**Who needs it**
- Firms that assemble, test and pack small parts on bench cells. They run the cells themselves and repair them with their own fitters.
- They need one machine that picks a part, turns it any way up and sets it down, shift after shift.

**What it is**
- A compact six-axis articulated arm for a bench, delivered with an air gripper.
- 1,500 a year.

**Targets**
- Reach to the wrist centre: 605 mm.
- Payload: 4 kg at the tool flange, gripper included, with its centre of mass up to 60 mm beyond the flange and 40 mm off its axis.
- Every axis turns at 250 degrees a second or more. The base swings through at least 300 degrees.
- With the gripper on, the wrist bends at least 80 degrees each way from straight.
- Repeatability: ±0.03 mm.
- Gripper: parts 10 to 25 mm wide, up to 0.2 kg.
- Mass, complete: 35 kg at most.
- Space on the table: 250 mm wide and 300 mm deep, without cables.
- With the power off, the arm stays where it is and still knows its position.
- If control fails at full speed, the base, shoulder, elbow and wrist bend run into stops. Only small parts may need renewing.
- Motors and wearing parts are changed on the table with hand tools.

**Fits with**
- Aluminium tables with slots 30 mm apart and M5 slot nuts.
- Tools to ISO 9409-1-31.5-4-M5.
- Our separate controller: 200 V three-phase servo outputs, 24 V for brakes and signals, one RS-485 encoder line with its 5 V supply.
- Shop air at 5 bar.

**Environment**
- Dry indoor cells, IP40.

**Making**
- We machine, assemble, wire and test in house. Regular suppliers cover castings, forgings, pressings, sheet metal, plastics, rubber, gears, springs, electronics and surface treatment.

**Design reasoning**

**What the payload asks of each axis**

The links are 305 mm (shoulder to elbow) and 300 mm (elbow to wrist), which gives the 605 mm. The flange lies 70 mm further out, so the payload's centre is 735 mm from the shoulder. I estimate 8 kg for the upper arm, 3 for the elbow, 2 for the forearm and 0.8 for the wrist, with centres 0.10, 0.395, 0.525 and 0.605 m from J2.

J2, arm level: 9.81 × (8×0.10 + 3×0.395 + 2×0.525 + 0.8×0.605 + 4×0.735) = 63 N m.

| Axis | Gravity, N m | Reducer rated / peak, N m | Motor | Speed, °/s | Motor, rpm |
|---|---|---|---|---|---|
| J1 | 0 | 63 / 137 | 400 W | 425 | 5,667 |
| J2 | 63 | 87 / 167 | 400 W | 283 | 5,660 |
| J3 | 26 | 40 / 82 | 200 W | 309 | 5,722 |
| J4 | 5.5 | 16 / 34 | 100 W | 425 | 5,608 |
| J5 | 5.5 | 7.8 / 28 | 50 W | 327 | 5,606 |
| J6 | 1.6 | 3.5 / 8.3 | 33 W | 680 | 5,667 |

The motors turn at up to 6,000 rpm. Greased size 25 reducers usually bear 5,600, so J1 and J2 need the supplier's word, or 420 and 280 °/s. J1 sees inertia only: about 3.7 kg m² stretched out, so 137 / 3.7 = 37 rad/s² and full speed in 0.2 s, rotor left out. J2 is the tight one. Lifting at full stretch and speed takes 63 × 4.94 = 311 W before gear losses, so its heating on a hard cycle must be tested.

All six reducers are sealed strain wave units with crossed roller output bearings. They have next to no backlash, which the repeatability needs. Belts sit only on the motor side, where the ratio divides their error.

**Layout: drives on one side, wires on the other**

| Choice | Taken | Rejected, and why |
|---|---|---|
| J1 motor | upright in a rear box, 92.5 mm behind the axis | on the axis: it fills the hole the harness needs |
| J2, J3, J5 | forks with a second bearing on a hollow stub | one-sided joints: the wires would need hollow reducers or a way round outside |
| J3 motor | 150 mm below the elbow, by belt | on the axis: motor 82 + reducer 35 = 117 mm, in a 95 mm fork |
| Links | gravity die cast round sand cores | milled from solid: the upper arm needs a block of at least 18 kg; pressure die casting: sand cores don't survive it |

Each fork's far cheek is bolted on. The J2 output stands at x = 70 mm and the fork's inner face at 54, so the arm can only enter sideways. The cheek's bearing centres it, and one dowel in a slot only clocks it.

If the far J2 bearing had to balance J1's full 137 N m with the reducer's bearing, 0.12 m away, it would carry 1.1 kN. It is rated at 4.7 kN. The cheek's three M5 screws, 114 mm below, would slip sooner: they hold about 90 N m by friction, against 1.1 kN × 0.114 m = 125 N m. So the reducer's own bearing must take about half the couple, which is to be tested. A crash into J1's stop brings up to 576 N m, and then the screws slip even so: before release the cheeks need more or larger ones. The elbow's cheek is in the same position. In the upper arm's neck, a crash into J2's stop makes up to 14,000 × 51 / (94 × 4.5 × 72) = 23 N/mm², where as-cast A356 yields at about 80, so stiffness and casting set the 4.5 mm wall.

**Running into the stops**

- **J1:** the swing carries ½ × 3.7 × 7.4² ≈ 100 J. A pin under the hub meets a 42CrMo4 bolt with a 12 mm neck. The neck yields at 12³/6 × 850 N/mm² = 245 N m, or 245 × 67 / 28.5 = 576 N m about J1. With the drive still pushing, it bends about 31°; the pressure on the casting must be worked out.
- **J2:** a steel dog meets a soft aluminium block. The drive alone pushes 167 / 0.051 = 3.3 kN. The block's 5.2 × 15 mm waist yields near 8 kN, so only a crash crushes it.
- **J3 and J5:** polyurethane buffers.
- **J4 and J6:** no stops. They rely on the controller to protect their wires.

**Pieces and processes at 1,500 a year**

| Pieces | Material | Process, and what it asks |
|---|---|---|
| Nine link castings | A356, as cast | gravity die casting, milling, paint; 0.8° draft, 1.5 mm stock on machined faces, long threads |
| Covers, sensor collar | ABS | injection moulding; 2 to 3 mm walls |
| Cable sleeves, J2 liner | acetal | injection moulding; tapered bores, flared mouths |
| Hub, stubs, tool flange | C45 | turning; the stubs' pilot and journal ground in one holding |
| Stop bolt / dog / crush blocks | 42CrMo4 / C45 / 1050 | turning / milling / milling |
| Motor plates, panel, lids, lead bracket | S235, DC01; elbow cap 5052 | laser cutting, some bent |
| Clamp rings and plates | C45 | laser cutting |
| Adapter plate, gripper plate, spacer, three input pulleys | 6061-T6 | milling or turning |
| Fingers | 6063-T6 | sawn from extruded angle |
| Panel gasket | foam | die cutting |
| Encoder board | FR4 | etched and soldered |

Bought: motors with brake and absolute encoder, reducers, belts, small pulleys, bearings, buffers, rubber hole plugs, valve, gripper, sensors and connectors.

**Table and tool**

The foot's M8 holes are on a 132 mm square, which misses the slots. A 12 mm adapter plate carries M5 screws on a 180 mm square, six slot pitches. J2's peak torque alone pulls two of the screws with 167 / 0.18 / 2 = 464 N each; the arm's inertia adds to that, and a crash at 14 kN makes it 2 kN, for which the slot nuts must be checked.

The gripper gives 48 N a finger. At a friction of 0.15 that holds 14 N, against 2 N for a still 0.2 kg part. The rest is for acceleration.

**Wires and hose**

The harness rises through J1's sleeve (22.5 mm at its narrowest), loops across J2 in a smooth liner, crosses J3 on its axis and passes J4's sleeve (13.9 mm at its narrowest). Free lengths of 320 mm at J1, 235 mm at J3 and 437 mm at J4 share out the twist: 170 / 0.32 = 531, 155 / 0.235 = 660 and 270 / 0.437 = 618 degrees a metre. The hose bears 660, so J3 has no margin and needs a longer loop. The harness is in two halves, plugged together under the upper arm's far cover.

The tool's lead runs outside. It is tied to the wrist, so one loop takes J5 and another J6.

**Assembly and service**

1. Base: stop bolt, J1 reducer, hub, shoulder, eight plugs from below, then the J1 motor from behind.
2. Upper arm with both its drives, slid in sideways; then the shoulder cheek.
3. Lower harness, elbow, arm cheek, J4 drive.
4. Forearm, J5 drive, wrist and its eight plugs, J6 drive, forearm cheek, upper harness.
5. Rear panel, J3's plug, lids and covers, adapter plate, tool.

Two lithium cells on a board behind the base's side plate keep the turn counts.

**Check against the brief**

| Target | Verdict |
|---|---|
| Reach 605 mm | met |
| 4 kg payload | met on static torque for all axes; J2 heating and the grip of the cheeks' screws to be tested |
| 250°/s; 300° swing | met: slowest axis 283°/s, or 280 if the supplier holds J2 to 5,600 rpm; 340° |
| Wrist ±80° with gripper | met: −90° to 120°; beyond −90° the collar nears the tool plug |
| ±0.03 mm | to be tested |
| Parts 10–25 mm, 0.2 kg | met for width: fingers open 30 mm, close to 6; grip in fast moves to be tested |
| 35 kg | met: 30.5 kg, estimated |
| 250 × 300 mm | met: 208 × 263 mm, over plate and sockets |
| Holds and remembers | to be tested: every motor has a brake, and J2's must hold 63 / 120 = 0.53 N m; the cells keep the turn counts |
| Stops | not met yet: the cheeks' joint must be strengthened, then all to be tested |
| Service on the table | to be tested |
| Slots, ISO flange, controller, 5 bar air | met: 6 × 30 = 180 mm; four M5 on 31.5 mm; 200 V motors, 24 V brakes, one RS-485 line; 48 N at 5 bar |
| Shift after shift | not shown: the life of reducers, wires and hose must be worked out for a hard cycle |
| IP40 | to be tested: a 1 mm wire must stay out, but joint gaps are 1 to 1.5 mm, and holes lie behind them: eight of 11 mm for a screwdriver at J1, into the base; eight of 5 mm at J5, into the wrist; and one of 4 mm for a gauge pin at J3, under the upper arm's far cover. A flush rubber plug, 0.2 mm thicker than its hole, closes each of them without a gap; an awl lifts it out. J2's gauge hole, also of 4 mm, stays open: it leads only under the shoulder's drive cover, where no wires lie, and the test must show whether it needs a plug too |

**A weak spot I don't accept**

The brakes of J3, J4 and J5 act through their belts, so a broken belt lets the forearm or the tool drop, which can injure a fitter. The manual must therefore have these belts checked every six months and changed every two years, and have forearm and tool propped before anyone slackens a belt or reaches under them. An endurance test must still confirm both intervals. The hazard stays open until a risk assessment clears it or brakes sit on the reducers' side, which the model lacks.

**Weak spots still open**
- The J1 and J4 belts surround the harness, which must be freed at one end to change them.
- A bent J1 stop bolt means lifting the shoulder off. After any crash at speed the reducers need inspection. The buyer has yet to be asked about this and the belts.
- At the ends of J6 the tool lead bends to an estimated 19 mm radius, where 34 is advised. It is a wearing part, but still needs a longer loop or a smaller J6 range.

design.py (build123d, millimetres) builds the pieces and their assembly, and ends with product, the parts list, where each made piece names the folder of its shop programs. Its other words: bodies: what moves as one, the first standing still; joins: how the copies of a body hold; joints: a tree, each at 0 in the pose drawn; stops: copies that meet at the end of a range; couples: gears, screws, belts and cables; order: each copy with the way it comes from, and how far; show: about six seconds of the product at work; stands: false if it is held, hung or bolted down; mounted: what a wall, door or bench holds; yearly: how many are made in a year; spec: the ratings, loads, sizes and flows of such a product; drives: what moves each axis; tools: tool points with their payload; harnesses: wires and cables with their ends, holds and runs, cut to length. Part 1 of 5:

FILE: design.py
"""Compact six-axis arm, 605 mm reach, 4 kg payload, on its adapter plate and with its air gripper."""
import math
from collections import namedtuple
from functools import cache
from itertools import accumulate, pairwise

from build123d import *


# ---------------------------------------------------------------- axes and pose
PLATE_T = 12
TABLE = Pos(0, 0, 7)  # its top; the plate's screws reach down into its slots
J2_HEIGHT = 345
UPPER_ARM = 305
J4_OFFSET = 10
FOREARM = 300
FLANGE_REACH = 70
J2_ANGLE, J3_ANGLE, J5_ANGLE = 11, 99, 70
J6_ANGLE = 90

# Each link is drawn in its own frame: x across, -y forward, z up. Drives lie on the +x side, wires on the -x side.
BASE = TABLE * Pos(0, 0, PLATE_T)
ARM = BASE * Pos(0, 0, J2_HEIGHT) * Rot(J2_ANGLE, 0, 0)
ELBOW = ARM * Pos(0, 0, UPPER_ARM) * Rot(J3_ANGLE - 90, 0, 0)
FORE = ELBOW * Pos(0, -FOREARM, J4_OFFSET)
WRIST = FORE * Rot(J5_ANGLE - 90, 0, 0)
X, Y, Z = Vector(1, 0, 0), Vector(0, 1, 0), Vector(0, 0, 1)

# ---------------------------------------------------------------- shop standards
STOCK = 1.5  # on machined faces of castings
DRAFT = math.tan(math.radians(0.8))
RUNNING_GAP = 1.5  # beside a cast face: two castings' 0.4 and their paint leave 0.6 of it
CHEEK_GAP = 1  # under a bolted cheek's cast end, so that only its bearing centres it
LEAD_IN = 0.5
RING_PRESS, RING_SLIDE = 0.012, 0.02  # a cheek's bearing is pressed onto its k5 journal and floats in its H7 seat
PITCH = {2.5: 0.45, 3: 0.5, 4: 0.7, 5: 0.8, 6: 1, 8: 1.25}  # ISO 261, coarse
TAP_DRILL = {2.5: 2.05, 3: 2.5, 4: 3.3, 5: 4.2, 6: 5, 8: 6.8}
CLEAR = {2.5: 2.9, 3: 3.4, 4: 4.5, 5: 5.5, 6: 6.6, 8: 9}  # ISO 273, medium
HEAD = {2.5: 4.5, 3: 5.5, 4: 7, 5: 8.5, 6: 10, 8: 13}  # ISO 4762
SOCKET = {2.5: 2, 3: 2.5, 4: 3, 5: 4, 6: 5, 8: 6}
SUNK_HEAD = 2.24  # ISO 10642, in diameters
COUNTERBORE = {3: (6, 3.2), 4: (8, 4.2), 5: (10, 5.2)}  # DIN 974
WASHER = {3: (3.2, 7, 0.5), 4: (4.3, 9, 0.8), 5: (5.3, 10, 1), 8: (8.4, 16, 1.6)}  # ISO 7089
KEY = {8: (2, 0.8), 10: (3, 1.2), 14: (5, 2)}  # DIN 6885: width, height over the shaft
SHAFT_FLAT = 0.5  # on a shaft that is too thin for a key
DRILL_POINT = math.tan(math.radians(20))
FLANK_MILL = 16
GAUGE_PIN = 4  # the pin that J2 and J3 are zeroed with
J1_DRIVER_WAY, J5_DRIVER_WAY = 11, 5  # holes that let a screwdriver through, and are plugged afterwards
TENSION = 1.5  # a belt's motor slides so far each way


# ---------------------------------------------------------------- sketches and features used throughout
def on(point, way, across=None):
    """A place at point whose z runs along way."""
    return Location(Plane(point, x_dir=across or (Y if abs(way.X) > 0.9 else X), z_dir=way))


def axis_of(place):
    return Plane(place).z_dir


def xyz(vector):
    return [round(v, 5) + 0 for v in vector]


def pattern(place, spots):
    return [place * Pos(u, v) for u, v in spots]


def polar(radius, angle):
    return radius * math.cos(math.radians(angle)), radius * math.sin(math.radians(angle))


def evenly(count, start=0):
    return tuple(start + 360 * k / count for k in range(count))


def bolt_circle(pcd, count, start=0):
    return [polar(pcd / 2, angle) for angle in evenly(count, start)]


def subtended(chord, radius):
    return 2 * math.degrees(math.asin(chord / 2 / radius))


def corners(u, v):
    return [(u, v), (-u, v), (-u, -v), (u, -v)]


def on_side(x, spots, way):
    """Places at (y, z) on a face square to x."""
    return [on((x, y, z), way) for y, z in spots]


def oblong(u0, v0, u1, v1, r):
    return [(u1 - r, v0 + r, r), (u1 - r, v1 - r, r), (u0 + r, v1 - r, r), (u0 + r, v0 + r, r)]


def tangents(rounds, grow=0):
    """The straights (from, to) that join circles (u, v, r) anticlockwise; a negative r is a hollow corner."""
    straights = []
    for (u, v, r), (p, q, s) in zip(rounds, rounds[1:] + rounds[:1]):
        step = Vector(p - u, q - v)
        lean, along = (r - s) / step.length, step.normalized()
        out = along * lean + Vector(along.Y, -along.X) * math.sqrt(1 - lean * lean)
        straights.append((Vector(u, v) + out * (r + grow), Vector(p, q) + out * (s + grow)))
    return straights


def outline(rounds, grow=0):
    straights, edges = tangents(rounds, grow), []
    for (a, b), (c, _) in zip(straights, straights[1:] + straights[:1]):
        edges += [Edge.make_line(a, b), Edge.make_tangent_arc(b, b - a, c)]
    return Face(Wire(edges))


def slab(plane, rounds, start, end, grow=0):
    with BuildPart() as body:
        extrude(plane.offset(start) * outline(rounds, grow), end - start, dir=plane.z_dir)
    return body.part


def drafted(rounds, half, grow=0, edge=0):
    """A side outline drawn out to x = +-half, with draft from the parting at x = 0 and rounded edges."""
    with BuildPart() as body:
        loft([Plane.YZ.offset(x) * outline(rounds, grow - DRAFT * abs(x)) for x in (-half, 0, half)], ruled=True)
        if edge:
            sides = body.faces().sort_by(Axis.X)
            fillet(sides[0].edges() + sides[-1].edges(), edge)
    return body.part


def block(x0, x1, y0, y1, z0, z1):
    return Solid.make_box(x1 - x0, y1 - y0, z1 - z0, Plane((x0, y0, z0)))


def rod(place, d, start, end):
    return Solid.make_cylinder(d / 2, abs(end - start), Plane(place * Pos(0, 0, min(start, end))))


def turned(place, profile):
    """A half section (r, z) revolved about the z of place; a third figure rounds that corner."""
    plane = Plane(place)
    points = [plane.from_local_coords((r, 0, z)) for r, z, *_ in profile]
    half = Face(Wire.make_polygon(points))
    for point, corner in zip(points, profile):
        if len(corner) > 2:
            half = half.fillet_2d(corner[2], half.vertices().sort_by_distance(point)[:1])
    return Solid.revolve(half, 360, Axis(plane.origin, plane.z_dir))


UPRIGHT, ACROSS, FLIP = Location(), on((0, 0, 0), X), Rot(180, 0, 0)

# A machined feature. at: its mouth, z out of the metal (a face: its finished level). cored: the hole cast there.
Cut = namedtuple("Cut", "kind at size depth cored", defaults=[0])


def holes(kind, places, size, depth):
    return [Cut(kind, at, size, depth) for at in places]


def boss(seat, deep, d=10):
    """A tapered boss that carries a screw at seat and grows out of the wall behind it."""
    return turned(seat, [(0, 0), (d / 2, 0), (d / 2 + deep / 20, -deep), (0, -deep)])


def earth_boss(seat, deep):
    return boss(seat * Pos(0, 0, STOCK), deep + STOCK, 11)


def spot_face(seat, d=13):
    return Cut("bore", seat * Pos(0, 0, 2), d, 2)


def tie_taps(*seats, depth=5):
    return holes("tap", seats, 3, depth)


def earth_taps(*seats):
    return holes("tap", seats, 4, 6)


def dowel_slot(x, spot, axis, d, depth):
    """A cheek is centred by its bearing. Its one dowel only clocks it, in a slot that points at the axis."""
    return Cut("slot", on((x, *spot), X, Vector(0, *axis) - Vector(0, *spot)), d + RING_SLIDE, depth)


def witness(at, d=3):
    """A shallow hole on each side of a joint. With the two in line, the joint's count is set."""
    return Cut("drill", at, d, 1.5)


def pilot_hole(cut):
    """Diameter and depth of the drill that goes first."""
    if cut.kind == "tap":
        return TAP_DRILL[cut.size], cut.depth + 3 * PITCH[cut.size]
    if cut.kind == "ream":
        return cut.size - (0.2 if cut.size <= 13 else 0.5), cut.depth + 1
    return (CLEAR[cut.size] if cut.kind == "sink" else cut.size), cut.depth


def cutter(cut):
    """What a machined feature takes away."""
    if cut.kind == "face":
        return slab(Plane(cut.at), cut.size, 0, cut.depth)
    if cut.kind == "flank":  # a wall so long in x and so high in z, cut from +y with the side of an end mill
        return slab(Plane(cut.at), [(side * cut.size / 2, FLANK_MILL / 2, FLANK_MILL / 2) for side in (-1, 1)], 0, cut.depth)
    if cut.kind == "track":  # a round-ended groove that runs so many degrees each way from x
        radius, width, sweep = cut.size
        with BuildPart() as track:
            with BuildSketch(Plane(cut.at)):
                SlotArc(Edge.make_circle(radius, start_angle=-sweep, end_angle=sweep), width)
            extrude(amount=cut.depth, dir=-axis_of(cut.at))
        return track.part
    r, floor = cut.size / 2, -cut.depth
    if cut.kind == "bore":
        return rod(cut.at, cut.size, floor, 0)
    if cut.kind == "slot":
        return slab(Plane(cut.at), [(-TENSION, 0, r), (TENSION, 0, r)], floor, 0)
    if cut.kind == "seat":
        return turned(cut.at, [(0, 0), (r + LEAD_IN, 0), (r, -LEAD_IN), (r, floor), (0, floor)])
    d, deep = pilot_hole(cut)
    mouth = {"drill": [(r, 0)],
             "tap": [(r, 0), (r, floor), (d / 2, floor)],
             "ream": [(r + 0.3, 0), (r, -0.3), (r, floor), (d / 2, floor)],
             "sink": [(SUNK_HEAD * r, 0), (d / 2, d / 2 - SUNK_HEAD * r)]}[cut.kind]
    return turned(cut.at, [(0, 0), *mouth, (d / 2, -deep), (0, -deep - DRILL_POINT * d / 2)])


def take(*solids):
    """Subtracts from the piece that is being built."""
    for solid in solids:
        add(solid, mode=Mode.SUBTRACT)


def machine(cuts):
    """Faces and bores one by one, then each kind of hole as a pattern."""
    small = ("drill", "sink", "tap", "ream")
    take(*[cutter(cut) for cut in cuts if cut.kind not in small])
    take(*filter(None, [[cutter(cut) for cut in cuts if cut.kind == kind] for kind in small]))


# ---------------------------------------------------------------- drive units
# Greased strain wave units with a crossed roller output bearing and lip seals at input and output. z = 0 is the flange's input side; the output looks along +z.
# pin: diameter, length, radius and angle of the dowel that clocks a link on the output and shares its torque.
Reducer = namedtuple("Reducer", "form size ratio od flange pcd count screw body spigot depth out_z out_d out_pcd out_angles out_screw pin bore rated peak grams")
R1 = Reducer("hollow", 25, 80, 115, 9, 102, 12, 4, 90, 90, 27.5, 21, 76, 57, evenly(12, 15), 4, (5, 12, 28.5, 0), 29, 63, 137, (1428, 420, 200))
R2 = Reducer("motor-mount", 25, 120, 115, 9, 102, 12, 4, 90, 90, 18, 21, 76, 57, evenly(12, 15), 4, (5, 12, 28.5, 0), 14, 87, 167, (1030, 420, 130))
R3 = Reducer("input-shaft", 20, 100, 88, 7, 79, 12, 3, 70, 70, 16, 19, 60, 42, evenly(8, 22.5), 4, (5, 12, 21, 0), 10, 40, 82, (520, 250, 90))
R4 = Reducer("hollow", 17, 50, 84, 7, 74, 12, 3, 64, 64, 28.5, 20.5, 54, 40, evenly(12, 15), 3, (3, 10, 20, 90), 19, 16, 34, (680, 200, 120))
# J5 is of the flat build, which bears less than the long one of its size, and so is one size up from what its torque asks.
# It is 26 long: gear and roller bearing take 18, and a nose that reaches into the pulley holds the input's bearing and seal.
R5 = Reducer("input-hub", 17, 80, 74, 5.5, 67, 8, 3, 60, 25, 7.5, 18.5, 58, 52, (-28, -12, 12, 28, 152, 168, 192, 208), 3, (3, 10, 26, 0), 15, 7.8, 28, (240, 170, 70))
R6 = Reducer("motor-mount", 11, 50, 57, 5, 50, 6, 3, 43, 34, 7, 10, 36, 30, (75, 105, 165, 195, 255, 285), 3, (3, 10, 15, 22.5), 5, 3.5, 8.3, (110, 50, 20))
PIN_DEPTH = {3: 5.5, 5: 6}  # in the output
OUTPUT_PROUD = 3  # of the housing
INPUT_WALL = 8  # holds the ball bearing and lip seal of an input that a belt pulls on
J3_SPIGOT = (28, 4)  # on the output; it centres the elbow
FLAT_RACE, FLAT_RIM, FLAT_COVER = 48, 5.5, 1.5  # J5: the inner race behind the output's rim, that rim's thickness, and the cover under the nose
FLAT_HUB = (9, 9.5)  # J5's input hub: end below the seat, bolt circle
HOLLOW_END = {25: (35, 42, 35.5, 33.5), 17: (24, 32, 25.5, 35.5)}  # hollow shaft: diameter, input pilot, bolt circle, end below the seat

# 200 V servo motors with brake and absolute encoder. z = 0 is the flange's face; the shaft points along +z.
Motor = namedtuple("Motor", "watts frame flange flange_t length brake encoder pilot pcd screw shaft shaft_l amps grams sockets_aside", defaults=[0])
M400 = Motor(400, 60, 60, 6, 96, 22, 16, 50, 70, 5, 14, 28, 2.6, (930, 300, 330, 40))
M200 = Motor(200, 60, 0, 10, 82, 22, 16, 30, 44, 4, 10, 25, 1.6, (590, 190, 330, 40))  # tapped face in place of a flange
M100 = Motor(100, 38, 38, 5, 76, 18, 14, 30, 45, 3, 8, 15, 1.0, (320, 90, 140, 25))
M50 = Motor(50, 38, 38, 5, 62, 18, 14, 30, 45, 3, 8, 13, 0.7, (210, 60, 140, 25))
M33 = Motor(33, 25, 26, 4, 68, 16, 13, 20, 30, 2.5, 5, 12, 0.5, (120, 30, 55, 15), -8.5)
MOTOR_PILOT_H = 2
SOCKET_BLOCK = (8.5, 21, 12)  # on the motor's +x side: height, width, length; both mouths look toward the tail

# Round-tooth belts: pitch, width, teeth of the belt, of the reducer's pulley and of the motor's.
Belt = namedtuple("Belt", "pitch width teeth driven driver")
B1, B3, B4, B5 = Belt(5, 9, 67, 30, 30), Belt(3, 9, 130, 30, 27), Belt(3, 6, 53, 38, 24), Belt(3, 6, 97, 36, 28)
Tooth = namedtuple("Tooth", "land depth width back tip")
TOOTH, FLANK_FLARE = {3: Tooth(0.38, 1.3, 1.9, 0.8, 0.27), 5: Tooth(0.57, 2.2, 3.2, 1.2, 0.45)}, 10  # HTD 3M and 5M
PULLEY_RIM, PULLEY_PLAY = 0.8, 0.4


def pitch_radius(belt, teeth):
    return teeth * belt.pitch / (2 * math.pi)


def centres(belt):
    free = belt.pitch * (belt.teeth - (belt.driven + belt.driver) / 2)
    return (free + math.sqrt(free ** 2 - 8 * pitch_radius(belt, belt.driven - belt.driver) ** 2)) / 4


def flange_spots(unit):
    return bolt_circle(unit.pcd, unit.count, 180 / unit.count)


def output_spots(unit):
    return [polar(unit.out_pcd / 2, angle) for angle in unit.out_angles]


def pin_spot(unit):
    return polar(*unit.pin[2:])


def pin_hole(unit, seat, depth):
    """For the output's dowel, in the link that a reducer standing on seat drives."""
    return Cut("ream", seat * Pos(*pin_spot(unit), unit.out_z) * FLIP, unit.pin[0], depth)


def motor_spots(motor):
    return bolt_circle(motor.pcd, 4, 45 if motor.flange else 0)  # a tapped face has its screws between and beside the belt's strands


# ---------------------------------------------------------------- adapter plate
PLATE_HALF, PLATE_CORNER = 104, 5
TABLE_SCREWS = corners(90, 90)
FOOT_BOLTS = corners(66, 66)
FOOT_DOWELS = [(70, -50), (-70, -50)]
PLATE_TOP = Pos(0, 0, PLATE_T)
PLATE_OUTLINE = oblong(-PLATE_HALF, -PLATE_HALF, PLATE_HALF, PLATE_HALF, PLATE_CORNER)
ADAPTER_PLATE_CUTS = [*holes("drill", pattern(PLATE_TOP, TABLE_SCREWS), CLEAR[5], PLATE_T + 0.5),
                      *holes("tap", pattern(PLATE_TOP, FOOT_BOLTS), 8, PLATE_T + 2.5),
                      *holes("ream", pattern(PLATE_TOP, FOOT_DOWELS), 6, 8)]


def make_adapter_plate():
    with BuildPart() as plate:
        extrude(outline(PLATE_OUTLINE), PLATE_T)
        machine(ADAPTER_PLATE_CUTS)
    return plate.part


# ---------------------------------------------------------------- base
BASE_WALL = 5
BASE_TOP, SEAM_R = 181, 86
BARREL = [(75.5, 8), (79.8, 42), (83.3, 90), (85.2, 135), (SEAM_R, BASE_TOP + STOCK)]  # radius, height
FOOT_HALF, FOOT_H, FOOT_CORNER, BOLT_SEAT = 77.5, 18, 7, 9
BOX_HALF, BOX_BACK, BOX_LOW, BOX_TOP = 72, 134, 7, 169
BOX_SIDE = [(BOX_BACK + STOCK - 3, BOX_LOW + 4, 4), (BOX_BACK + STOCK - 3, BOX_TOP - 4, 4), (61, BOX_TOP - 4, 4), (86, BOX_LOW + 4, 4)]
BOX_NECK = (50, 69)  # half widths at the bottom and the top, where the box joins the barrel
DECK_Z, DECK_T, DECK_PAD_Z = 163, 12, 145
BOTTOM_RECESS = (148, 4.5)
BOTTOM_SCREWS = bolt_circle(134, 4)
HUB_SCREWS = bolt_circle(128, 8, 22.5)
J1_POSTS = [(45, 26), (36, 49), (-36, 49), (-45, 26)]
# J1's stop and datum: a hardened pin under the hub meets the tip of a tough steel bolt in the deck, a degree past the range.
STOP_RADIUS, STOP_PIN, STOP_PIN_TIP, PIN_PRESS = 67, (12, 26), 174.5, 0.015
STOP_SHANK, STOP_COLLAR, STOP_NECK, STOP_TIP, STOP_TOP = (16, 50), (18, 2), 12, (8, 7), 181
STOP_SEAT, STOP_WELL = Pos(0, -STOP_RADIUS, DECK_PAD_Z), oblong(-16, -10.5, 16, 10.5, 9)  # the well gives the neck room to bend
# The foot's top: a round edge, a ledge that rises gently, and a cove into the barrel. All three fade out where the barrel meets the sides.
FOOT_EDGE, FOOT_RISE, FOOT_COVE = 3.5, 2, 5
FOOT_COVE_R, FOOT_COVE_SHARE = 77, 0.85  # the cove ends just inside the barrel
FOOT_POCKET = [(65, 60.5, 10), (71, 49, 6.5), (100, 46, 5), (100, 100, 5), (59, 100, 5)]
FOOT_NOTCH, FOOT_NOTCH_H = oblong(-51, 72, -39, 92, 3.2), 2  # takes a pry bar
REAR_WINDOW = oblong(-58, 13, 58, 152, 6)
PANEL_SCREWS = [(x, z) for x in (-64.5, 64.5) for z in (34, 88, 150)]
SIDE_WINDOW = [(118, 35, 3), (118, 153, 3), (68, 153, 3), (89, 35, 3)]
SIDE_SCREWS = [(66, 162), (123, 162), (123, 24), (90, 24)]
J1_SEAT = Pos(0, 0, DECK_Z)
BASE_CUTS = [
    Cut("face", on((0, 0, 0), -Z), oblong(-90, -90, 90, 90, 10), 4),
    Cut("bore", on((0, 0, 0), -Z), *BOTTOM_RECESS, 118),
    Cut("face", on((0, 0, FOOT_NOTCH_H), -Z), FOOT_NOTCH, FOOT_NOTCH_H),
    *holes("tap", pattern(on((0, 0, BOTTOM_RECESS[1]), -Z), BOTTOM_SCREWS), 3, 7),
    *holes("drill", [on((x, y, 0), -Z) for x, y in FOOT_BOLTS], CLEAR[8], BOLT_SEAT + 2),
    Cut("ream", on((*FOOT_DOWELS[0], 0), -Z), 6, BOLT_SEAT + 3),
    Cut("slot", on((*FOOT_DOWELS[1], 0), -Z), 6 + RING_SLIDE, BOLT_SEAT + 4),  # the second dowel only clocks the base
    Cut("bore", Pos(0, 0, BASE_TOP + 2), 2 * SEAM_R + 4, 2, 156),
    Cut("bore", J1_SEAT * Pos(0, 0, 2), 150, 2, R1.spigot - 4),
    Cut("seat", J1_SEAT, R1.spigot, DECK_Z - DECK_PAD_Z + 1, R1.spigot - 4),
    *holes("tap", pattern(J1_SEAT, flange_spots(R1)), R1.screw, DECK_T + 2),
    Cut("face", STOP_SEAT, STOP_WELL, DECK_Z - DECK_PAD_Z + 4),
    Cut("ream", STOP_SEAT, STOP_SHANK[0], STOP_SHANK[1] + 1),
    *[spot_face(on((x, y, DECK_PAD_Z), -Z), 16) for x, y in J1_POSTS],
    *holes("tap", pattern(J1_SEAT, J1_POSTS), 5, DECK_Z - DECK_PAD_Z + 2),
    *holes("drill", pattern(J1_SEAT, HUB_SCREWS), J1_DRIVER_WAY, DECK_Z - DECK_PAD_Z + 5),  # the driver reaches the hub's screws through these; so deep, they let the plugs past the stop's boss
    Cut("face", on((0, BOX_BACK, 0), Y, -X), oblong(-82, -4, 82, 180, 10), 4),
    *holes("tap", [on((x, BOX_BACK, z), Y) for x, z in PANEL_SCREWS], 4, 9),
    *holes("tap", on_side(BOX_HALF, SIDE_SCREWS, X), 3, 7),
    *[Cut("face", on((x - math.copysign(8.5, x), y, BOLT_SEAT), X * math.copysign(1, x), Y * math.copysign(1, x)), oblong(-11.5, 0, 11.5, 7, 3.2), 22) for x, y in FOOT_BOLTS],
]


def barrel(wall, low, high):
    with BuildPart() as body:
        with BuildSketch(Plane.YZ):
            with BuildLine():
                side = Spline(*[(r - wall, z) for r, z in BARREL])
                Polyline(side @ 1, (0, BARREL[-1][1]), (0, BARREL[0][1]), side @ 0)
            make_face()
            with Locations((0, low)):
                Rectangle(2 * SEAM_R + 2, high - low, align=(Align.CENTER, Align.MIN), mode=Mode.INTERSECT)
        revolve(axis=Axis.Z)
    return body.part


def box_neck(wall):
    low, high, (narrow, wide) = BOX_LOW + 1 + wall, BOX_TOP - 1 - wall, BOX_NECK
    half = [(narrow - wall, low + DRAFT * narrow), (wide - wall, high - DRAFT * wide)]
    with BuildPart() as neck:
        with BuildSketch(Plane.XZ.offset(-30)):
            Polygon((0, low), *half, (0, high), *[(-x, z) for x, z in half[::-1]], align=None)
        extrude(amount=-62)
    return neck.part


def foot_side(angle):
    """How far the foot reaches at this angle; its front and back have draft from the parting."""
    c, s = (abs(v) for v in polar(1, angle))
    centre = FOOT_HALF - FOOT_CORNER
    if min(c, s) * FOOT_HALF > max(c, s) * centre:
        return centre * (c + s) + math.sqrt(FOOT_CORNER ** 2 - (centre * (c - s)) ** 2)
    return FOOT_HALF / c if c > s else (FOOT_HALF + DRAFT * centre) / (s + DRAFT * c)


def foot_section(z, edge=0, ledge=0, cove=0):
    """The outline at z, drawn in by these shares of the round edge, the ledge and the cove."""
    eighth = [0, 7, 14, 20.5, 26.5, 31.5, 35.5, 38.5, 40.5, 42, 43, 44]
    quarter, points = [*eighth, 45, *[90 - angle for angle in eighth[:0:-1]]], []
    for angle in [*[a - 90 for a in quarter], *quarter, 90]:
        wide = foot_side(angle) - FOOT_COVE_R
        blend = wide * FOOT_COVE / (wide + 3 * FOOT_COVE)
        points.append(Vector(*polar(foot_side(angle) - (edge + FOOT_COVE_SHARE * cove) * blend - ledge * (wide - 2 * blend), angle), z))
    pace = [0, *accumulate(b - a for a, b in pairwise([*quarter, *[90 + a for a in quarter], 180]))]
    half = Edge.make_spline(points, parameters=pace)
    return Face(Wire([half, half.rotate(Axis.Z, 180)]))


def base_foot():
    turns = [polar(1, angle) for angle in (0, 20, 40, 60, 80)]
    top = turns[-1]
    with BuildPart() as foot:
        loft([foot_section(-STOCK - 1), foot_section(FOOT_H - FOOT_EDGE)])
        loft([foot_section(FOOT_H - FOOT_EDGE * (1 - s / top[1]), (1 - c) / (1 - top[0])) for c, s in turns])
        loft([foot_section(FOOT_H, 1), foot_section(FOOT_H + FOOT_RISE, 1, 1)])
        loft([foot_section(FOOT_H + FOOT_RISE + FOOT_COVE * (1 - s / top[1]), 1, 1, (c - top[0]) / (1 - top[0])) for c, s in turns[::-1]])
        add(drafted(oblong(-90, -STOCK - 0.9, 90, 3 * FOOT_H, 2), 90), mode=Mode.INTERSECT)
        for x, y in FOOT_BOLTS:
            sx, sy = math.copysign(1, x), math.copysign(1, y)
            pocket = [(sx * u, sy * v, r) for u, v, r in FOOT_POCKET][::int(sx * sy)]
            take(slab(Plane((0, 0, BOLT_SEAT + 2.2), x_dir=(1, 0, -sx * DRAFT), z_dir=(sx * DRAFT, 0, 1)), pocket, 0, 2 * FOOT_H))
    return foot.part


@cache
def base_skin():
    with BuildPart() as skin:
        add(base_foot())
        add(barrel(0, 0, BASE_TOP + 5))
        add(box_neck(0))
        add(drafted(BOX_SIDE, BOX_HALF, edge=2))
    return skin.part


@cache
def base_core():
    inside = [(124, BOX_LOW + 9, 4), (124, BOX_TOP - 10, 4), (67, BOX_TOP - 10, 4), (90.5, BOX_LOW + 9, 4)]
    with BuildPart() as core:
        add(barrel(BASE_WALL, 0, DECK_Z))
        add(box_neck(BASE_WALL))
        add(slab(Plane.YZ, inside, BASE_WALL - BOX_HALF, BOX_HALF - BASE_WALL))
        add(rod(UPRIGHT, 140, -30, 12))
        take(rod(UPRIGHT, 2 * SEAM_R, DECK_Z - DECK_T, BASE_TOP))
        take([boss(on((x, y, DECK_PAD_Z - STOCK), -Z), DECK_T, 12) for x, y in J1_POSTS])
        take(slab(Plane(STOP_SEAT), [(0, 0, 15), (0, -17, 17)], -STOP_SHANK[1], 0), slab(Plane(STOP_SEAT), oblong(-21, -30, 21, 16, 14), -4, DECK_T))
        take([slab(Plane(Rot(0, 0, a)), [(67, 0, 5), (80, 0, 8)], -STOCK, 13) for a in range(0, 360, 90)])
        take([rod(on((x, BOX_BACK, z), Y), 11, -14, 0) for x, z in PANEL_SCREWS])
        take([rod(at, 11, -11, 0) for at in on_side(BOX_HALF, SIDE_SCREWS, X)])
        add(turned(UPRIGHT, [(0, 140), (R1.spigot / 2 - STOCK, 140), (R1.spigot / 2 - STOCK, DECK_Z + STOCK), (77, DECK_Z + STOCK), (80, DECK_Z + 5), (80, 210), (0, 210)]))
        add(slab(Plane(STOP_SEAT), STOP_WELL, STOCK, 25, -STOCK))
        add(rod(STOP_SEAT, STOP_SHANK[0] - 5, -STOP_SHANK[1], STOCK))
        add(slab(Plane.XZ, REAR_WINDOW, -BOX_BACK - 30, 9 - BOX_BACK))
        add(slab(Plane.YZ, SIDE_WINDOW, BOX_HALF - 8, BOX_HALF + 25))
    return core.part


def make_base():
    with BuildPart() as base:
        add(base_skin())
        take(base_core())
        machine(BASE_CUTS)
    return base.part


# ---------------------------------------------------------------- shoulder and its bolted cheek
SKIRT_Z, SHOULDER_WALL = 182, 5
DRUM_R, FORK_HALF, FORK_FLARE = 64, 54, 0.25
# height, half width, reach to the front and to the back, fullness (2 is round)
SHOULDER_ROWS = [(SKIRT_Z - STOCK, SEAM_R, SEAM_R, SEAM_R, 2), (208, 86.2, 86.5, 85, 2.05), (235, 86.4, 87, 82, 2.3), (262, 86.7, 83, 77, 3),
                 (290, 87, 75, 71, 4.4), (318, 87.5, 67, 66, 7), (J2_HEIGHT, 88, DRUM_R, DRUM_R, 10)]
SADDLE = [(-130, 190, 8), (-46, 212, -52), (115, 352, 150), (260, 520, 8), (-130, 520, 8)]  # the room over the fork's floor
SADDLE_LOW, SADDLE_BLEND = -43.3, [(47, 0), (56, 3), (64, 11), (72, 28), (80, 60)]  # the floor rises into the cheeks: x, rise
CHEEK_SEAM, CHEEK_LOW = -44, 212
CHEEK_TAIL = oblong(54, 200, 90, 232, 2)  # cut off, so that the cheek ends in no feather edge
SKIRT_RELIEF = [(66, 216, 2), (92, 191.5, 2), (92, 216, 2)]  # the arm's back passes the skirt while a stop is crushed
LUG_Z, LUG_TIP, LUG_HALF, LUG_R = 198, 100, 7, 14.5
HUB_D, HUB_TOP, HUB_RING_TOP = 152, 192, 204
J2 = on((0, 0, J2_HEIGHT), X)
J2_OUTPUT_X, J2_WEB_X = 70, 77
J2_BEARING = (101.6, 114.3, 6.35)  # thin section, 4 x 4.5 x 0.25 inch
J2_BEARING_X = -55
NEAR_SEAT = Pos(83.2, 0, J2_HEIGHT) * Rot(0, -4, 0) * on((0, 0, 0), X)  # this cover's seat leans in toward the top
FAR_SEAT = on((-75, 0, J2_HEIGHT), -X, -Y)
DRIVE_COVER = [(0, 3, 57), (0, -16, 40)]
DRIVE_COVER_SCREWS = [(0, 47), (-43, -15), (43, -15)]
WIRE_COVER, COVER_PLAY = oblong(-68, -117, 68, 120, 50), 0.4  # the far cover is the shoulder's whole side down to this outline
WIRE_POCKET, WIRE_OPENING = [(0, 1, 54), (0, -36, 41)], [(0, 0, 55.5), (0, -77, 35)]
WIRE_COVER_SCREWS = [(u * side, v) for u, v in [(22, 53), (57, -8), (46, -75)] for side in (1, -1)]
SHOULDER_CHEEK_SCREWS = [(-56, 224), (-38, 249), (26, 221)]
SHOULDER_DOWEL = (-15, 243)
SHOULDER_WINDOW = oblong(-28, 217, 10, 235, 7)
CHEEK_TIE = on((-68, 16, 289), -X, Vector(0, *polar(1, 150)))  # seat of a tie mount, x along the bundle
CHEEK_EARTH = on((-65, -14, 283), -X)
# J2's stops: a dog on the reducer's flange runs in a track in the near cheek and meets a waisted block of soft aluminium at each end.
# The block bears the drive's own push (3.3 kN). In a crash at full speed (50 J with gravity and the rotor) it is upset by 4.5 mm at 8 to 14 kN,
# with 85 MPa on its seat, and is then renewed through its pocket under the drive cover
J2_STOP, TRACK_X, TRACK_SIZE, TRACK_SWEEP = 121, 63, (12, 12), 138
DOG_HALF, DOG_WIDTH, DOG_T, DOG_FOOT, DOG_DOWEL = 21, 11, 16, 4.5, (6, 40)
TRACK_AT = on((TRACK_X, 0, J2_HEIGHT), -X, -Z)
CRUSH_LONG, CRUSH_WIDE, CRUSH_WAIST, CRUSH_T, CRUSH_CORNER, CRUSH_X = 28, 11, 5.2, 15, 3.2, 64.5
CRUSH_AHEAD = 25  # degrees from the dog's middle to the block's when they meet
CRUSH_SEATS = [on((CRUSH_X, 0, J2_HEIGHT), X, -Z) * Rot(0, 0, side * (J2_STOP + CRUSH_AHEAD)) * Pos(R2.pcd / 2, 0) for side in (-1, 1)]
CRUSH_ENDS = oblong(-CRUSH_WIDE / 2, -CRUSH_LONG / 2, CRUSH_WIDE / 2, CRUSH_LONG / 2, CRUSH_CORNER)
# With the arm upright, the dog's face lies against a gauge pin in this hole
J2_DATUM = on((87, 0, J2_HEIGHT), X, -Z) * Rot(0, 0, CRUSH_AHEAD) * Pos(49, (GAUGE_PIN - CRUSH_LONG) / 2)
SHOULDER_CUTS = [
    Cut("bore", on((0, 0, SKIRT_Z - 2), -Z), 2 * SEAM_R + 6, 2, HUB_D - 4),
    Cut("seat", on((0, 0, SKIRT_Z), -Z), HUB_D, HUB_TOP - SKIRT_Z, 106),
    *holes("tap", pattern(on((0, 0, HUB_TOP), -Z), HUB_SCREWS), 5, 13),
    Cut("ream", on((0, STOP_RADIUS, HUB_TOP), -Z), STOP_PIN[0], 9),
    Cut("face", on((CHEEK_SEAM, 0, 0), -X, -Y), oblong(-95, CHEEK_LOW, 95, 275, 10), STOCK + 0.5),
    Cut("bore", on((FORK_HALF - 1, 0, J2_HEIGHT), -X), R2.od + 2, TRACK_X - FORK_HALF + 1, 88),
    Cut("bore", on((TRACK_X - 1, 0, J2_HEIGHT), -X), R2.body + 3, J2_OUTPUT_X - TRACK_X - 1, 28),
    Cut("track", TRACK_AT, (R2.pcd / 2, TRACK_SIZE[0], TRACK_SWEEP), TRACK_SIZE[1]),
    *[Cut("face", seat, [(u, v, r + 0.05) for u, v, r in CRUSH_ENDS], CRUSH_T + 2) for seat in CRUSH_SEATS],
    Cut("ream", J2_DATUM, GAUGE_PIN, 13),
    Cut("seat", on((J2_OUTPUT_X - 2, 0, J2_HEIGHT), -X), R2.out_d, 2, 28),
    Cut("bore", J2 * Pos(0, 0, 87), 70, 87 - J2_WEB_X, 28),
    *holes("drill", pattern(J2 * Pos(0, 0, J2_WEB_X), output_spots(R2)), CLEAR[4], 8),
    pin_hole(R2, J2 * Pos(0, 0, J2_OUTPUT_X - R2.out_z), 9.5),
    Cut("ream", on((CHEEK_SEAM, *SHOULDER_DOWEL), -X), 5, 6),
]
SHOULDER_JIG_CUTS = [*holes("tap", pattern(NEAR_SEAT, DRIVE_COVER_SCREWS), 3, 6), *holes("tap", on_side(CHEEK_SEAM, SHOULDER_CHEEK_SCREWS, -X), 5, 12)]
J2_BEARING_SEAT = Cut("seat", J2 * Pos(0, 0, -FORK_HALF), J2_BEARING[1] + RING_SLIDE, 7.8, 106)
SHOULDER_CHEEK_CUTS = [
    Cut("face", on((CHEEK_SEAM, 0, 0), X), oblong(-95, 200, 95, 275, 10), STOCK + 0.5),
    dowel_slot(CHEEK_SEAM, SHOULDER_DOWEL, (0, J2_HEIGHT), 5, 6.5),
    *holes("drill", on_side(CHEEK_SEAM, SHOULDER_CHEEK_SCREWS, X), CLEAR[5], 11),
    *holes("bore", on_side(CHEEK_SEAM - 42, SHOULDER_CHEEK_SCREWS, -X), 10, 32),
    spot_face(CHEEK_EARTH),
]
SHOULDER_CHEEK_JIG_CUTS = [*holes("tap", pattern(FAR_SEAT, WIRE_COVER_SCREWS), 3, 6), *earth_taps(CHEEK_EARTH), *tie_taps(CHEEK_TIE)]


def half_oval(z, half, reach, fullness):
    """From +x round to -x, bulging to y = reach."""
    points = []
    for k in range(25):
        c, s = polar(1, 7.5 * k)
        out = (abs(c) ** fullness + abs(s) ** fullness) ** (-1 / fullness)
        points.append(Vector(half * c * out, reach * s * out, z))
    pace = reach * math.radians(7.5)
    return Edge.make_spline(points, [Y * pace, Y * -pace], parameters=list(range(25)), scale=False)


@cache
def shoulder_body(wall=0):
    """Round at the skirt, square at the fork, and round about J2 above it."""
    halves = [[half_oval(z, half - wall, reach, n) for reach in (wall - front, back - wall)] for z, half, front, back, n in SHOULDER_ROWS]
    crown = halves[-1][1]
    with BuildPart() as body:
        loft([Face(Wire(pair)) for pair in halves])
        revolve(Face(Wire([crown, Edge.make_line(crown @ 1, crown @ 0)])), Axis(J2.position, X), 180)
    return body.part


def fork_gap(axis, half, radius, flare, wall=0):
    """The room between two cheeks: flat out to radius, then opening like a cone."""
    far, wide = 290, half + wall + flare * (290 - radius)
    return turned(axis * Rot(0, 0, 90), [(0, -half - wall), (radius, -half - wall), (far, -wide), (far, wide), (radius, half + wall), (0, half + wall)])


@cache
def shoulder_gap(wall=0):
    def section(x, rise=0):  # the floor has draft toward the seam from both sides
        return Pos(0, 0, rise) * (Plane.YZ.offset(x) * outline(SADDLE, wall + 0.5 - DRAFT * abs(x - SADDLE_LOW)))

    with BuildPart() as gap:
        loft([section(x) for x in (-SADDLE_BLEND[0][0], SADDLE_LOW, SADDLE_BLEND[0][0])], ruled=True)
        for side in (1, -1):
            loft([section(side * (x + wall * rise / SADDLE_BLEND[-1][1]), rise) for x, rise in SADDLE_BLEND])
        add(fork_gap(J2, FORK_HALF, DRUM_R + 2, FORK_FLARE, wall), mode=Mode.INTERSECT)
    return gap.part


def beyond_seam(x, low, lean):
    """All that lies on the cheek's side of a seam at x and above low; lean is the sign of its floor's draft."""
    with BuildPart() as side:
        with BuildSketch(Plane.XZ):
            Polygon((x, low), (x, 520), (x - 150, 520), (x - 150, low + lean * DRAFT * 150), align=None)
        extrude(amount=200, both=True)
    return side.part


def lug(angle, leans=(3, 3)):
    """A rounded lug on the skirt; its flanks lean by so many degrees."""
    with BuildPart() as body:
        for side, lean in zip((-1, 1), leans):
            reach = (LUG_R + 2) / math.cos(math.radians(lean)) ** 2
            with BuildSketch(Plane(Rot(0, 0, angle) * Pos(LUG_TIP, side * LUG_HALF, LUG_Z) * Rot(0, 0, -side * lean) * Pos(-reach, 0) * Rot(90, 0, 0))):
                Ellipse(reach, LUG_R, rotation=180)
        loft(ruled=True)
        fillet([edge for flank in body.faces().filter_by(GeomType.PLANE) for edge in flank.edges()], 2.5)
    return body.part


@cache
def shoulder_skin():
    with BuildPart() as skin:
        add(shoulder_body())
        take(slab(Plane(NEAR_SEAT), oblong(-90, -110, 90, 90, 5), 0, 20))
        take(Solid.make_loft([(Plane.YZ.offset(x) * outline(SKIRT_RELIEF, DRAFT * abs(x))).outer_wire() for x in (-70, 0, 70)], True))
        add([lug(270), lug(30, (3, 32)), lug(150, (32, 3))])  # the rear flanks lean out of the die
    return skin.part


@cache
def shoulder_room():
    with BuildPart() as room:
        add(shoulder_body(SHOULDER_WALL))
        take(shoulder_gap(SHOULDER_WALL))
    return room.part


@cache
def shoulder_cores():
    with BuildPart() as skirt:
        add(shoulder_room())
        add(block(CHEEK_SEAM + 8, 100, -100, 56, HUB_RING_TOP - 4, 286), mode=Mode.INTERSECT)
        take(rod(J2, 2 * DRUM_R + 2, 0, 100))
        add(turned(UPRIGHT, [(0, 150), (HUB_D / 2 - STOCK, 150), (HUB_D / 2 - STOCK, HUB_TOP - STOCK), (54, HUB_TOP - STOCK), (54, 206), (0, 206)]))
        take([rod(at, 13, HUB_TOP, 211) for at in pattern(UPRIGHT, HUB_SCREWS)])
        take([rod(at, 13, 0, 19) for at in on_side(CHEEK_SEAM, SHOULDER_CHEEK_SCREWS, X)], rod(on((CHEEK_SEAM, *SHOULDER_DOWEL), X), 9, 0, 10))
        add(slab(Plane.YZ, SHOULDER_WINDOW, CHEEK_SEAM - 25, CHEEK_SEAM + 9))
    pocket = turned(J2, [(0, 30), (57, 30), (57, 61.5), (45, 61.5), (45, 66.5), (15, 66.5), (15, J2_WEB_X + STOCK), (33.5, J2_WEB_X + STOCK), (33.5, 110), (0, 110)])
    return skirt.part, pocket


def beyond_shoulder():
    """The cheek's side. Behind the cheek the fork's floor lies under the seam, and runs out sideways with draft."""
    with BuildPart() as side:
        loft([Plane.YZ.offset(x) * outline(SADDLE, 0.5 + DRAFT * (SADDLE_LOW - x)) for x in (SADDLE_LOW, -SEAM_R)], ruled=True)
        add(block(-SEAM_R, 0, 50, 100, 0, CHEEK_LOW + 2), mode=Mode.INTERSECT)
        add(beyond_seam(CHEEK_SEAM - STOCK, CHEEK_LOW, -1))
    return side.part


def make_shoulder():
    with BuildPart() as shoulder:
        add(shoulder_skin())
        take(beyond_shoulder(), shoulder_gap(), *shoulder_cores())
        machine(SHOULDER_CUTS + SHOULDER_JIG_CUTS)
    return shoulder.part


@cache
def shoulder_cheek_core():
    with BuildPart() as core:
        add(shoulder_room())
        add(block(-100, CHEEK_SEAM - 9, -100, 42, CHEEK_LOW + 6, 300), mode=Mode.INTERSECT)
        take(slab(Plane(FAR_SEAT), WIRE_COVER, -4, 20, 4.5))
        add([slab(Plane(FAR_SEAT), WIRE_POCKET, -10, 0), slab(Plane(FAR_SEAT), WIRE_OPENING, -5, 32)])
        take(rod(J2, 2 * DRUM_R - 2, -64.5, 0))  # bearing boss
        take([rod(at, 8, -14, 0) for at in pattern(FAR_SEAT, WIRE_COVER_SCREWS)])
        take([rod(at, 17, 0, 50) for at in on_side(CHEEK_SEAM, SHOULDER_CHEEK_SCREWS, -X)])
        take(boss(CHEEK_TIE, 14), earth_boss(CHEEK_EARTH, 14))
        add(rod(J2, 108, -70, -25))
        add(slab(Plane.YZ, SHOULDER_WINDOW, CHEEK_SEAM - 28, CHEEK_SEAM + 25))
    return core.part


def wire_cover_bound(grow, lean):
    """What lies over the far cover's seat; lean is the sign of its draft."""
    return Solid.make_loft([(FAR_SEAT * Pos(0, 0, z) * outline(WIRE_COVER, grow + lean * DRAFT * z)).outer_wire() for z in (0, 20)], True)


@cache
def shoulder_cheek_skin():
    with BuildPart() as skin:
        add(shoulder_skin())
        add(beyond_seam(CHEEK_SEAM + STOCK, CHEEK_LOW + CHEEK_GAP, 1), mode=Mode.INTERSECT)
        take(Pos(CHEEK_SEAM - 20, 0) * drafted(CHEEK_TAIL, 24), wire_cover_bound(COVER_PLAY, 1))
    return skin.part


def make_shoulder_cheek():
    with BuildPart() as cheek:
        add(shoulder_cheek_skin())
        take(shoulder_gap(), shoulder_cheek_core())
        machine([J2_BEARING_SEAT, *SHOULDER_CHEEK_CUTS, *SHOULDER_CHEEK_JIG_CUTS])
    return cheek.part


# ---------------------------------------------------------------- upper arm and its bolted cheek
DRUM_HALF, ARM_WALL = 53, 4.5
ARM_FORK_HALF, ARM_FLARE, ARM_RIM, ARM_CHEEK_LOW = 47.5, 0.12, 67, 74
ARM_FORK_FLAT = 53  # the cheeks are flat out to this radius
# height; half width at the corners and crown of the sides; front and back at the corners, and their crown
ARM_ROWS = [(25, 41, 4, -47, 42, 2), (53, 44, 4.5, -35.5, 47, 2), (81, 50, 5, -24.5, 52, 3), (109, 57, 6, -19, 56.5, 5), (137, 64.5, 6, -17.5, 60.5, 7),
            (165, 70.5, 6, -18, 62.5, 7), (193, 73, 5, -21.5, 62, 7), (221, 73.5, 4, -27, 59, 7), (249, 73.5, 4, -34, 54.5, 7), (277, 73.5, 4, -41, 49.5, 7),
            (UPPER_ARM, 73.5, 4, -45, 45, 7)]
ARM_CORNER, DRUM_BLEND = 4, 2.5
# the dished front and the hump over the J3 motor: y and z in the middle, then how far each has moved at the seam's distance
DISH = [(-24, 40, -34, 0), (-19, 62, -24, 0), (-12, 95, -10, 0), (-9, 128, -7, 0), (-9, 160, -6, 1), (0, 183, -4, 4), (27, 193.5, 0, 5), (54, 184, 4, 4), (72, 160, 5, 2), (84, 120, 5, 0)]
ARM_COVER = [(22, 163, 38.5), (-138, 185, 200), (0, UPPER_ARM, 45.5), (-416.8, 143, -400)]
ARM_COVER_SCREWS = [(-38, 311), (-21, 234), (-9, 166), (34, 324), (48, 250), (55, 176)]
ARM_CHEEK_SCREWS = [(-4, 104), (47, 100), (4, 185.5), (51, 185.5)]
ARM_DOWEL = (-6, 122)
J2_SEAT_X = J2_OUTPUT_X - R2.out_z
J2_MOTOR_X = 20
J2_STUB_FLANGE, J2_STUB_SPIGOT, J2_STUB_SCREWS = (120, 5), (100, 3), bolt_circle(111.5, 6)
J3 = on((0, 0, UPPER_ARM), X)
J3_SEAT_X, J3_MOTOR_X, J3_WEB_X, J3_BELT_X = 41, 46, 52, 66
J3_BELT_ANGLE = -79.8  # from +y, about J3
J3_MOTOR_YZ = (polar(centres(B3), J3_BELT_ANGLE)[0], UPPER_ARM + polar(centres(B3), J3_BELT_ANGLE)[1])
SMALL_BEARING = (40, 52, 7)
J3_BEARING_X = -48
J3_DATUM = 40  # so far over the axis, a gauge pin passes the cheek into the elbow with J3 at 90 degrees
MOTOR_TUNNEL = oblong(-4.5, 122.5, 58.5, 187.5, 25)
ARM_WINDOW = oblong(12, 80, 40, 135, 8)
NECK_TIE, NECK_RIB = on((-18, 26, 88), -X, Z), oblong(-18, 82, -9, 94, 2)  # the rib joins front and back wall
# Under the wire cover the two harnesses meet, each with its tie mount and earth screw
FORK_TIES = [on((-55.5, 20, 168), -X, Z), on((-55.5, 16, 258), -X, Z)]
FORK_EARTHS, UNION_SEAT = on_side(-57.5, [(40, 169), (-15, 268)], -X), on((-58, 26.5, 212), -X, Z)
# J3's stops: one buffer on the hump behind the fork, and one under the elbow. Each is met squarely, and is renewed after a crash
J3_STOPS, J3_BUFFER, J3_BUFFER_STUD, J3_BUFFER_X = (-126, 156), (25, 10), (6, 6), 18
J3_BACK_STOP = on((J3_BUFFER_X, 55.7, 184), Vector(0, *polar(1, 53)))

UPPER_ARM_CUTS = [
    Cut("bore", ACROSS * Pos(0, 0, DRUM_HALF + 2), 2 * DRUM_R + 2, 2, 110),
    Cut("bore", ACROSS * Pos(0, 0, DRUM_HALF), R2.od + 1, DRUM_HALF - J2_SEAT_X, 84),
    Cut("seat", ACROSS * Pos(0, 0, J2_SEAT_X), R2.spigot, R2.depth + 0.5, 44),
    Cut("seat", ACROSS * Pos(0, 0, J2_SEAT_X - R2.depth - 0.5), M400.pilot, 13, 44),
    *holes("tap", pattern(ACROSS * Pos(0, 0, J2_SEAT_X), flange_spots(R2)), R2.screw, 14),
    *holes("tap", pattern(ACROSS * Pos(0, 0, J2_SEAT_X - R2.depth - 0.5), motor_spots(M400)), M400.screw, 14),
    Cut("ream", on((J2_SEAT_X, 0, -R2.pcd / 2), X), DOG_DOWEL[0], DOG_DOWEL[1] - DOG_T - R2.flange + 0.5),
    Cut("bore", on((ARM_RIM + 1, *J3_MOTOR_YZ), X), 56, ARM_RIM + 1 - J3_WEB_X, 24),
    *[Cut("slot", on((J3_WEB_X, *J3_MOTOR_YZ), X) * Pos(u, v) * Rot(0, 0, J3_BELT_ANGLE), d, 8) for (u, v), d in [((0, 0), M200.pilot + 0.2), *[(spot, CLEAR[4]) for spot in motor_spots(M200)]]],
    *holes("tap", on_side(ARM_RIM, ARM_COVER_SCREWS, X), 3, 5.5),
    Cut("bore", on((-DRUM_HALF - 2, 0, 0), -X), 2 * DRUM_R + 2, 2, 96),
    Cut("bore", on((-DRUM_HALF, 0, 0), -X), J2_STUB_FLANGE[0] + 0.4, J2_STUB_FLANGE[1], 96),
    Cut("seat", on((J2_STUB_FLANGE[1] - DRUM_HALF, 0, 0), -X), J2_STUB_SPIGOT[0], J2_STUB_SPIGOT[1] + 0.5, 96),
    *holes("tap", pattern(on((J2_STUB_FLANGE[1] - DRUM_HALF, 0, 0), -X), J2_STUB_SCREWS), 3, 7.5),
    Cut("bore", on((J2_MOTOR_X - 2, 0, 0), -X), 94, 2, 44),
    Cut("face", on((CHEEK_SEAM, 0, 0), -X, -Y), oblong(-80, ARM_CHEEK_LOW, 45, 210, 10), STOCK + 0.5),
    Cut("face", on((J3_MOTOR_X, 0, 0), -X), [(y, -z, r - 0.3) for y, z, r in MOTOR_TUNNEL[::-1]], STOCK + 0.5),
    Cut("bore", on((J3_SEAT_X - 2, 0, UPPER_ARM), -X), R3.od + 4, 2, 64),
    Cut("seat", on((J3_SEAT_X, 0, UPPER_ARM), -X), R3.spigot, R3.depth + 0.5, 64),
    *holes("tap", pattern(on((J3_SEAT_X, 0, UPPER_ARM), -X), flange_spots(R3)), R3.screw, 8),
    *holes("tap", on_side(CHEEK_SEAM, ARM_CHEEK_SCREWS, -X), 4, 9),
    Cut("ream", on((CHEEK_SEAM, *ARM_DOWEL), -X), 5, 6),
]
UPPER_ARM_JIG_CUTS = [*tie_taps(NECK_TIE), Cut("tap", J3_BACK_STOP, J3_BUFFER_STUD[0], 8)]
ARM_CHEEK_CUTS = [
    Cut("face", on((CHEEK_SEAM, 0, 0), X), oblong(-45, 64, 80, 210, 10), STOCK + 0.5),
    Cut("bore", J3 * Pos(0, 0, 2 - ARM_FORK_HALF), 2 * ARM_FORK_FLAT - 1, 2, 46),
    Cut("seat", J3 * Pos(0, 0, -ARM_FORK_HALF), SMALL_BEARING[1] + RING_SLIDE, 8, 46),
    Cut("ream", J3 * Pos(0, J3_DATUM, -ARM_FORK_HALF), GAUGE_PIN, 7),
    dowel_slot(CHEEK_SEAM, ARM_DOWEL, (0, UPPER_ARM), 5, 6.5),
    *holes("drill", on_side(CHEEK_SEAM, ARM_CHEEK_SCREWS, X), CLEAR[4], 9),
    *holes("bore", on_side(-ARM_RIM - 1, ARM_CHEEK_SCREWS, -X), 8, ARM_RIM + CHEEK_SEAM - 7),
    *holes("tap", on_side(-ARM_RIM, ARM_COVER_SCREWS, -X), 3, 5.5),
    *map(spot_face, FORK_EARTHS), *earth_taps(*FORK_EARTHS), *tie_taps(*FORK_TIES), *tie_taps(UNION_SEAT, depth=7),
]


def arm_section(row, wall):
    z, half, side, front, back, crown = row
    half, front, back = half - wall, front + wall, back - wall
    middle = (front + back) / 2
    with BuildSketch(Plane.XY.offset(z)) as section:
        with BuildLine():
            ThreePointArc((half, front), (half + side, middle), (half, back))
            ThreePointArc((half, back), (0, back + crown), (-half, back))
            ThreePointArc((-half, back), (-half - side, middle), (-half, front))
            ThreePointArc((-half, front), (0, front - crown), (half, front))
        make_face()
        fillet(section.vertices(), ARM_CORNER)
    return section.sketch.face()


@cache
def arm_body(wall=0):
    sections = [arm_section(row, wall) for row in ARM_ROWS]
    with BuildPart() as body:
        loft(sections)
        if not wall:
            revolve(sections[-1].split(Plane.XZ, Keep.BOTTOM), Axis(J3.position, X), 180)
            add(block(-ARM_RIM, ARM_RIM, -100, 100, 0, 400), mode=Mode.INTERSECT)
    return body.part


@cache
def arm_hump(wall=0):
    """What stays between the cheeks: dished in front and round over the motor."""
    with BuildPart() as hump:
        for x in (-85, 0, 85):
            rise = (x / CHEEK_SEAM) ** 2
            face = Edge.make_spline([Vector(x, y + wall + dy * rise, z + dz * rise) for y, z, dy, dz in DISH], parameters=list(range(len(DISH))))
            heel = Vector(x, 110, DISH[0][1])
            add(Face(Wire([face, Edge.make_line(face @ 1, heel), Edge.make_line(heel, face @ 0)])))
        loft()
    return hump.part


def arm_drum():
    end = DRUM_HALF + STOCK
    return turned(ACROSS * Rot(0, 0, -90), [(0, -end), (DRUM_R - 0.3, -end), (DRUM_R - 0.3 + DRAFT * end, 0), (DRUM_R - 0.3, end), (0, end)])


@cache
def arm_gap():
    with BuildPart() as gap:
        add(fork_gap(J3, ARM_FORK_HALF, ARM_FORK_FLAT, ARM_FLARE))
        add(block(-90, 90, -85, 80, 45, 380), mode=Mode.INTERSECT)
        take(arm_hump(), rod(J3, R3.od, J3_SEAT_X - STOCK, 60), rod(J3_BACK_STOP, J3_BUFFER[0] + 2, -4, 0))
        take(rod(J3, 2 * ARM_FORK_FLAT - 3, -60, STOCK - ARM_FORK_HALF))  # stock on the far cheek's running face
        add(rod(J3_BACK_STOP, J3_BUFFER[0] + 7, 0, 6))  # a flat for the buffer
        take(arm_drum())
        fillet(gap.edges(Select.NEW).filter_by_position(Axis.Z, 50, DRUM_R).filter_by_position(Axis.X, -40, 40), DRUM_BLEND)
    return gap.part


@cache
def arm_blank():
    with BuildPart() as blank:
        add(arm_body())
        add(arm_drum())
        fillet(blank.edges(Select.NEW), DRUM_BLEND)
    return blank.part


@cache
def arm_skin():
    with BuildPart() as skin:
        add(arm_blank())
        take(arm_gap())
    return skin.part


def arm_pocket(side):
    """The room under a long cover."""
    with BuildPart() as pocket:
        add(slab(Plane.YZ, ARM_COVER, side * (J3_WEB_X + STOCK), side * (ARM_RIM + 25), -3))
        with BuildPart(mode=Mode.SUBTRACT):
            add(fork_gap(J3, ARM_FORK_HALF, ARM_FORK_FLAT, ARM_FLARE, 4))
            take(slab(Plane.YZ, oblong(-7, 100, 90, 187, 26), -95, 95))
        take([rod(at, 10, -20, 0) for at in on_side(side * ARM_RIM, ARM_COVER_SCREWS, X * side)])
    return pocket.part


@cache
def upper_arm_core():
    with BuildPart() as core:
        add(arm_body(ARM_WALL))
        add(block(CHEEK_SEAM + 7, 80, -60, 80, 44, 118), mode=Mode.INTERSECT)
        add(arm_hump(ARM_WALL), mode=Mode.INTERSECT)
        take(rod(ACROSS, 2 * DRUM_R - 4, J2_MOTOR_X - STOCK, 60))
        add(turned(ACROSS * Rot(0, 0, -90), [(0, -80), (48.5, -80), (48.5, -38), (59, -34), (59, 14), (55, J2_MOTOR_X - STOCK), (23.5, J2_MOTOR_X - STOCK), (23.5, 32),
                                             (43.5, 32), (43.5, J2_SEAT_X + STOCK), (56.5, J2_SEAT_X + STOCK), (56.5, 80), (0, 80)]))
        add(slab(Plane.YZ, MOTOR_TUNNEL, -80, J3_MOTOR_X - STOCK))
        add(slab(Plane.YZ, ARM_WINDOW, -80, 40))
        take([rod(at, 11, 0, 16) for at in on_side(CHEEK_SEAM, ARM_CHEEK_SCREWS[:2], X)])
        take(slab(Plane.XZ, NECK_RIB, -70, 30))
        add(rod(on((0, *J3_MOTOR_YZ), X), M200.pilot - 2 * STOCK, 40, 60))
        add(arm_pocket(1))
        add(rod(J3, R3.spigot - 2 * STOCK - 1, J3_SEAT_X - STOCK, 60))
    return core.part


def make_upper_arm():
    with BuildPart() as arm:
        add(arm_skin())
        take(beyond_seam(CHEEK_SEAM - STOCK, ARM_CHEEK_LOW, -1), upper_arm_core())
        machine(UPPER_ARM_CUTS + UPPER_ARM_JIG_CUTS)
    return arm.part


@cache
def arm_cheek_core():
    with BuildPart() as core:
        add(slab(Plane.YZ, ARM_WINDOW, -62, -20))
        add(arm_body(ARM_WALL), mode=Mode.INTERSECT)
        add(slab(Plane.YZ, oblong(0, 126, 52, 160, 16), -58, -20))
        add(arm_pocket(-1))
        take(rod(J3, 62, -58, -40))  # bearing boss
        take([boss(seat, 5) for seat in (*FORK_TIES, UNION_SEAT)], [earth_boss(seat, 5) for seat in FORK_EARTHS])
        add(rod(J3, 48, -62, -20))
    return core.part


def make_arm_cheek():
    with BuildPart() as cheek:
        add(arm_skin())
        add(beyond_seam(CHEEK_SEAM + STOCK, ARM_CHEEK_LOW + CHEEK_GAP, 1), mode=Mode.INTERSECT)
        take(arm_cheek_core())
        machine(ARM_CHEEK_CUTS)
    return cheek.part


# ---------------------------------------------------------------- elbow housing
LIMB_HALF, LIMB_R, LIMB_EDGE, LIMB_WALL = 46, 46.5, 15, 4
J4_SEAM = -164
J4_WITNESS_X = 22
ELBOW_SIDE = [(0, 1, 52), (J4_SEAM - 10, J4_OFFSET + 0.2, LIMB_R - 0.5)]
ELBOW_DRUM_R = 49.3
J3_OUTPUT_X = J3_SEAT_X - R3.out_z
J3_ELBOW_WEB_X = 15
J3_STUB_FLANGE, J3_STUB_SCREWS = (72, 3.5), bolt_circle(62, 6)
J4_SEAT = on((0, -146.5, J4_OFFSET), -Y)
J4_BELT_Y, J4_MOTOR_Y, J4_BELT_ANGLE = -106.5, -96, 240
J4_MOTOR_XZ = (polar(centres(B4), J4_BELT_ANGLE)[0], J4_OFFSET + polar(centres(B4), J4_BELT_ANGLE)[1])
J4_LEDGE_Z, J4_LEDGE_SCREWS = -14, [(16.5, -82), (16.5, -66)]
CAP_SEAT, CAP_D, CAP_T, CAP_SCREWS = Pos(0, -42, 52), 38, 2, [(-13, 0), (13, 0)]
HATCH_SLOPE = 5
HATCH_SEAT = Pos(0, -66, -44) * Rot(-HATCH_SLOPE, 0, 0) * on((0, 0, 0), -Z, -X)
HATCH, HATCH_SCREWS = oblong(-35, -62, 35, 62, 6), [(22, 56), (-6, 56), (22, -57), (-22, -57)]
HATCH_OPENING = [(26, -47, 4), (26, 45, 4), (-9, 45, 4), (-17, 34, -4), (-27, 26, 4), (-27, -47, 4)]
ELBOW_EARTH = on((15, -52.5, J4_LEDGE_Z), -Z)
ELBOW_TIE_TAP = HATCH_SEAT * Pos(4, 56)  # just behind the hatch's edge, where a hand reaches the tie
ELBOW_TIE = ELBOW_TIE_TAP * Pos(0, 0, -6) * Rot(0, 0, 65) * FLIP
J3_FRONT_STOP = on((0, -146.5, -43.5), Vector(0, *polar(1, 90 - J3_STOPS[1])))
J3_STOP_PAD, J3_STOP_PAD_Z = oblong(-8, -145, 50, -110, 6), 47.5  # thickens the roof where the back buffer meets it
J3_DATUM_HOLE = on((-LIMB_HALF, 0, J3_DATUM), -X)
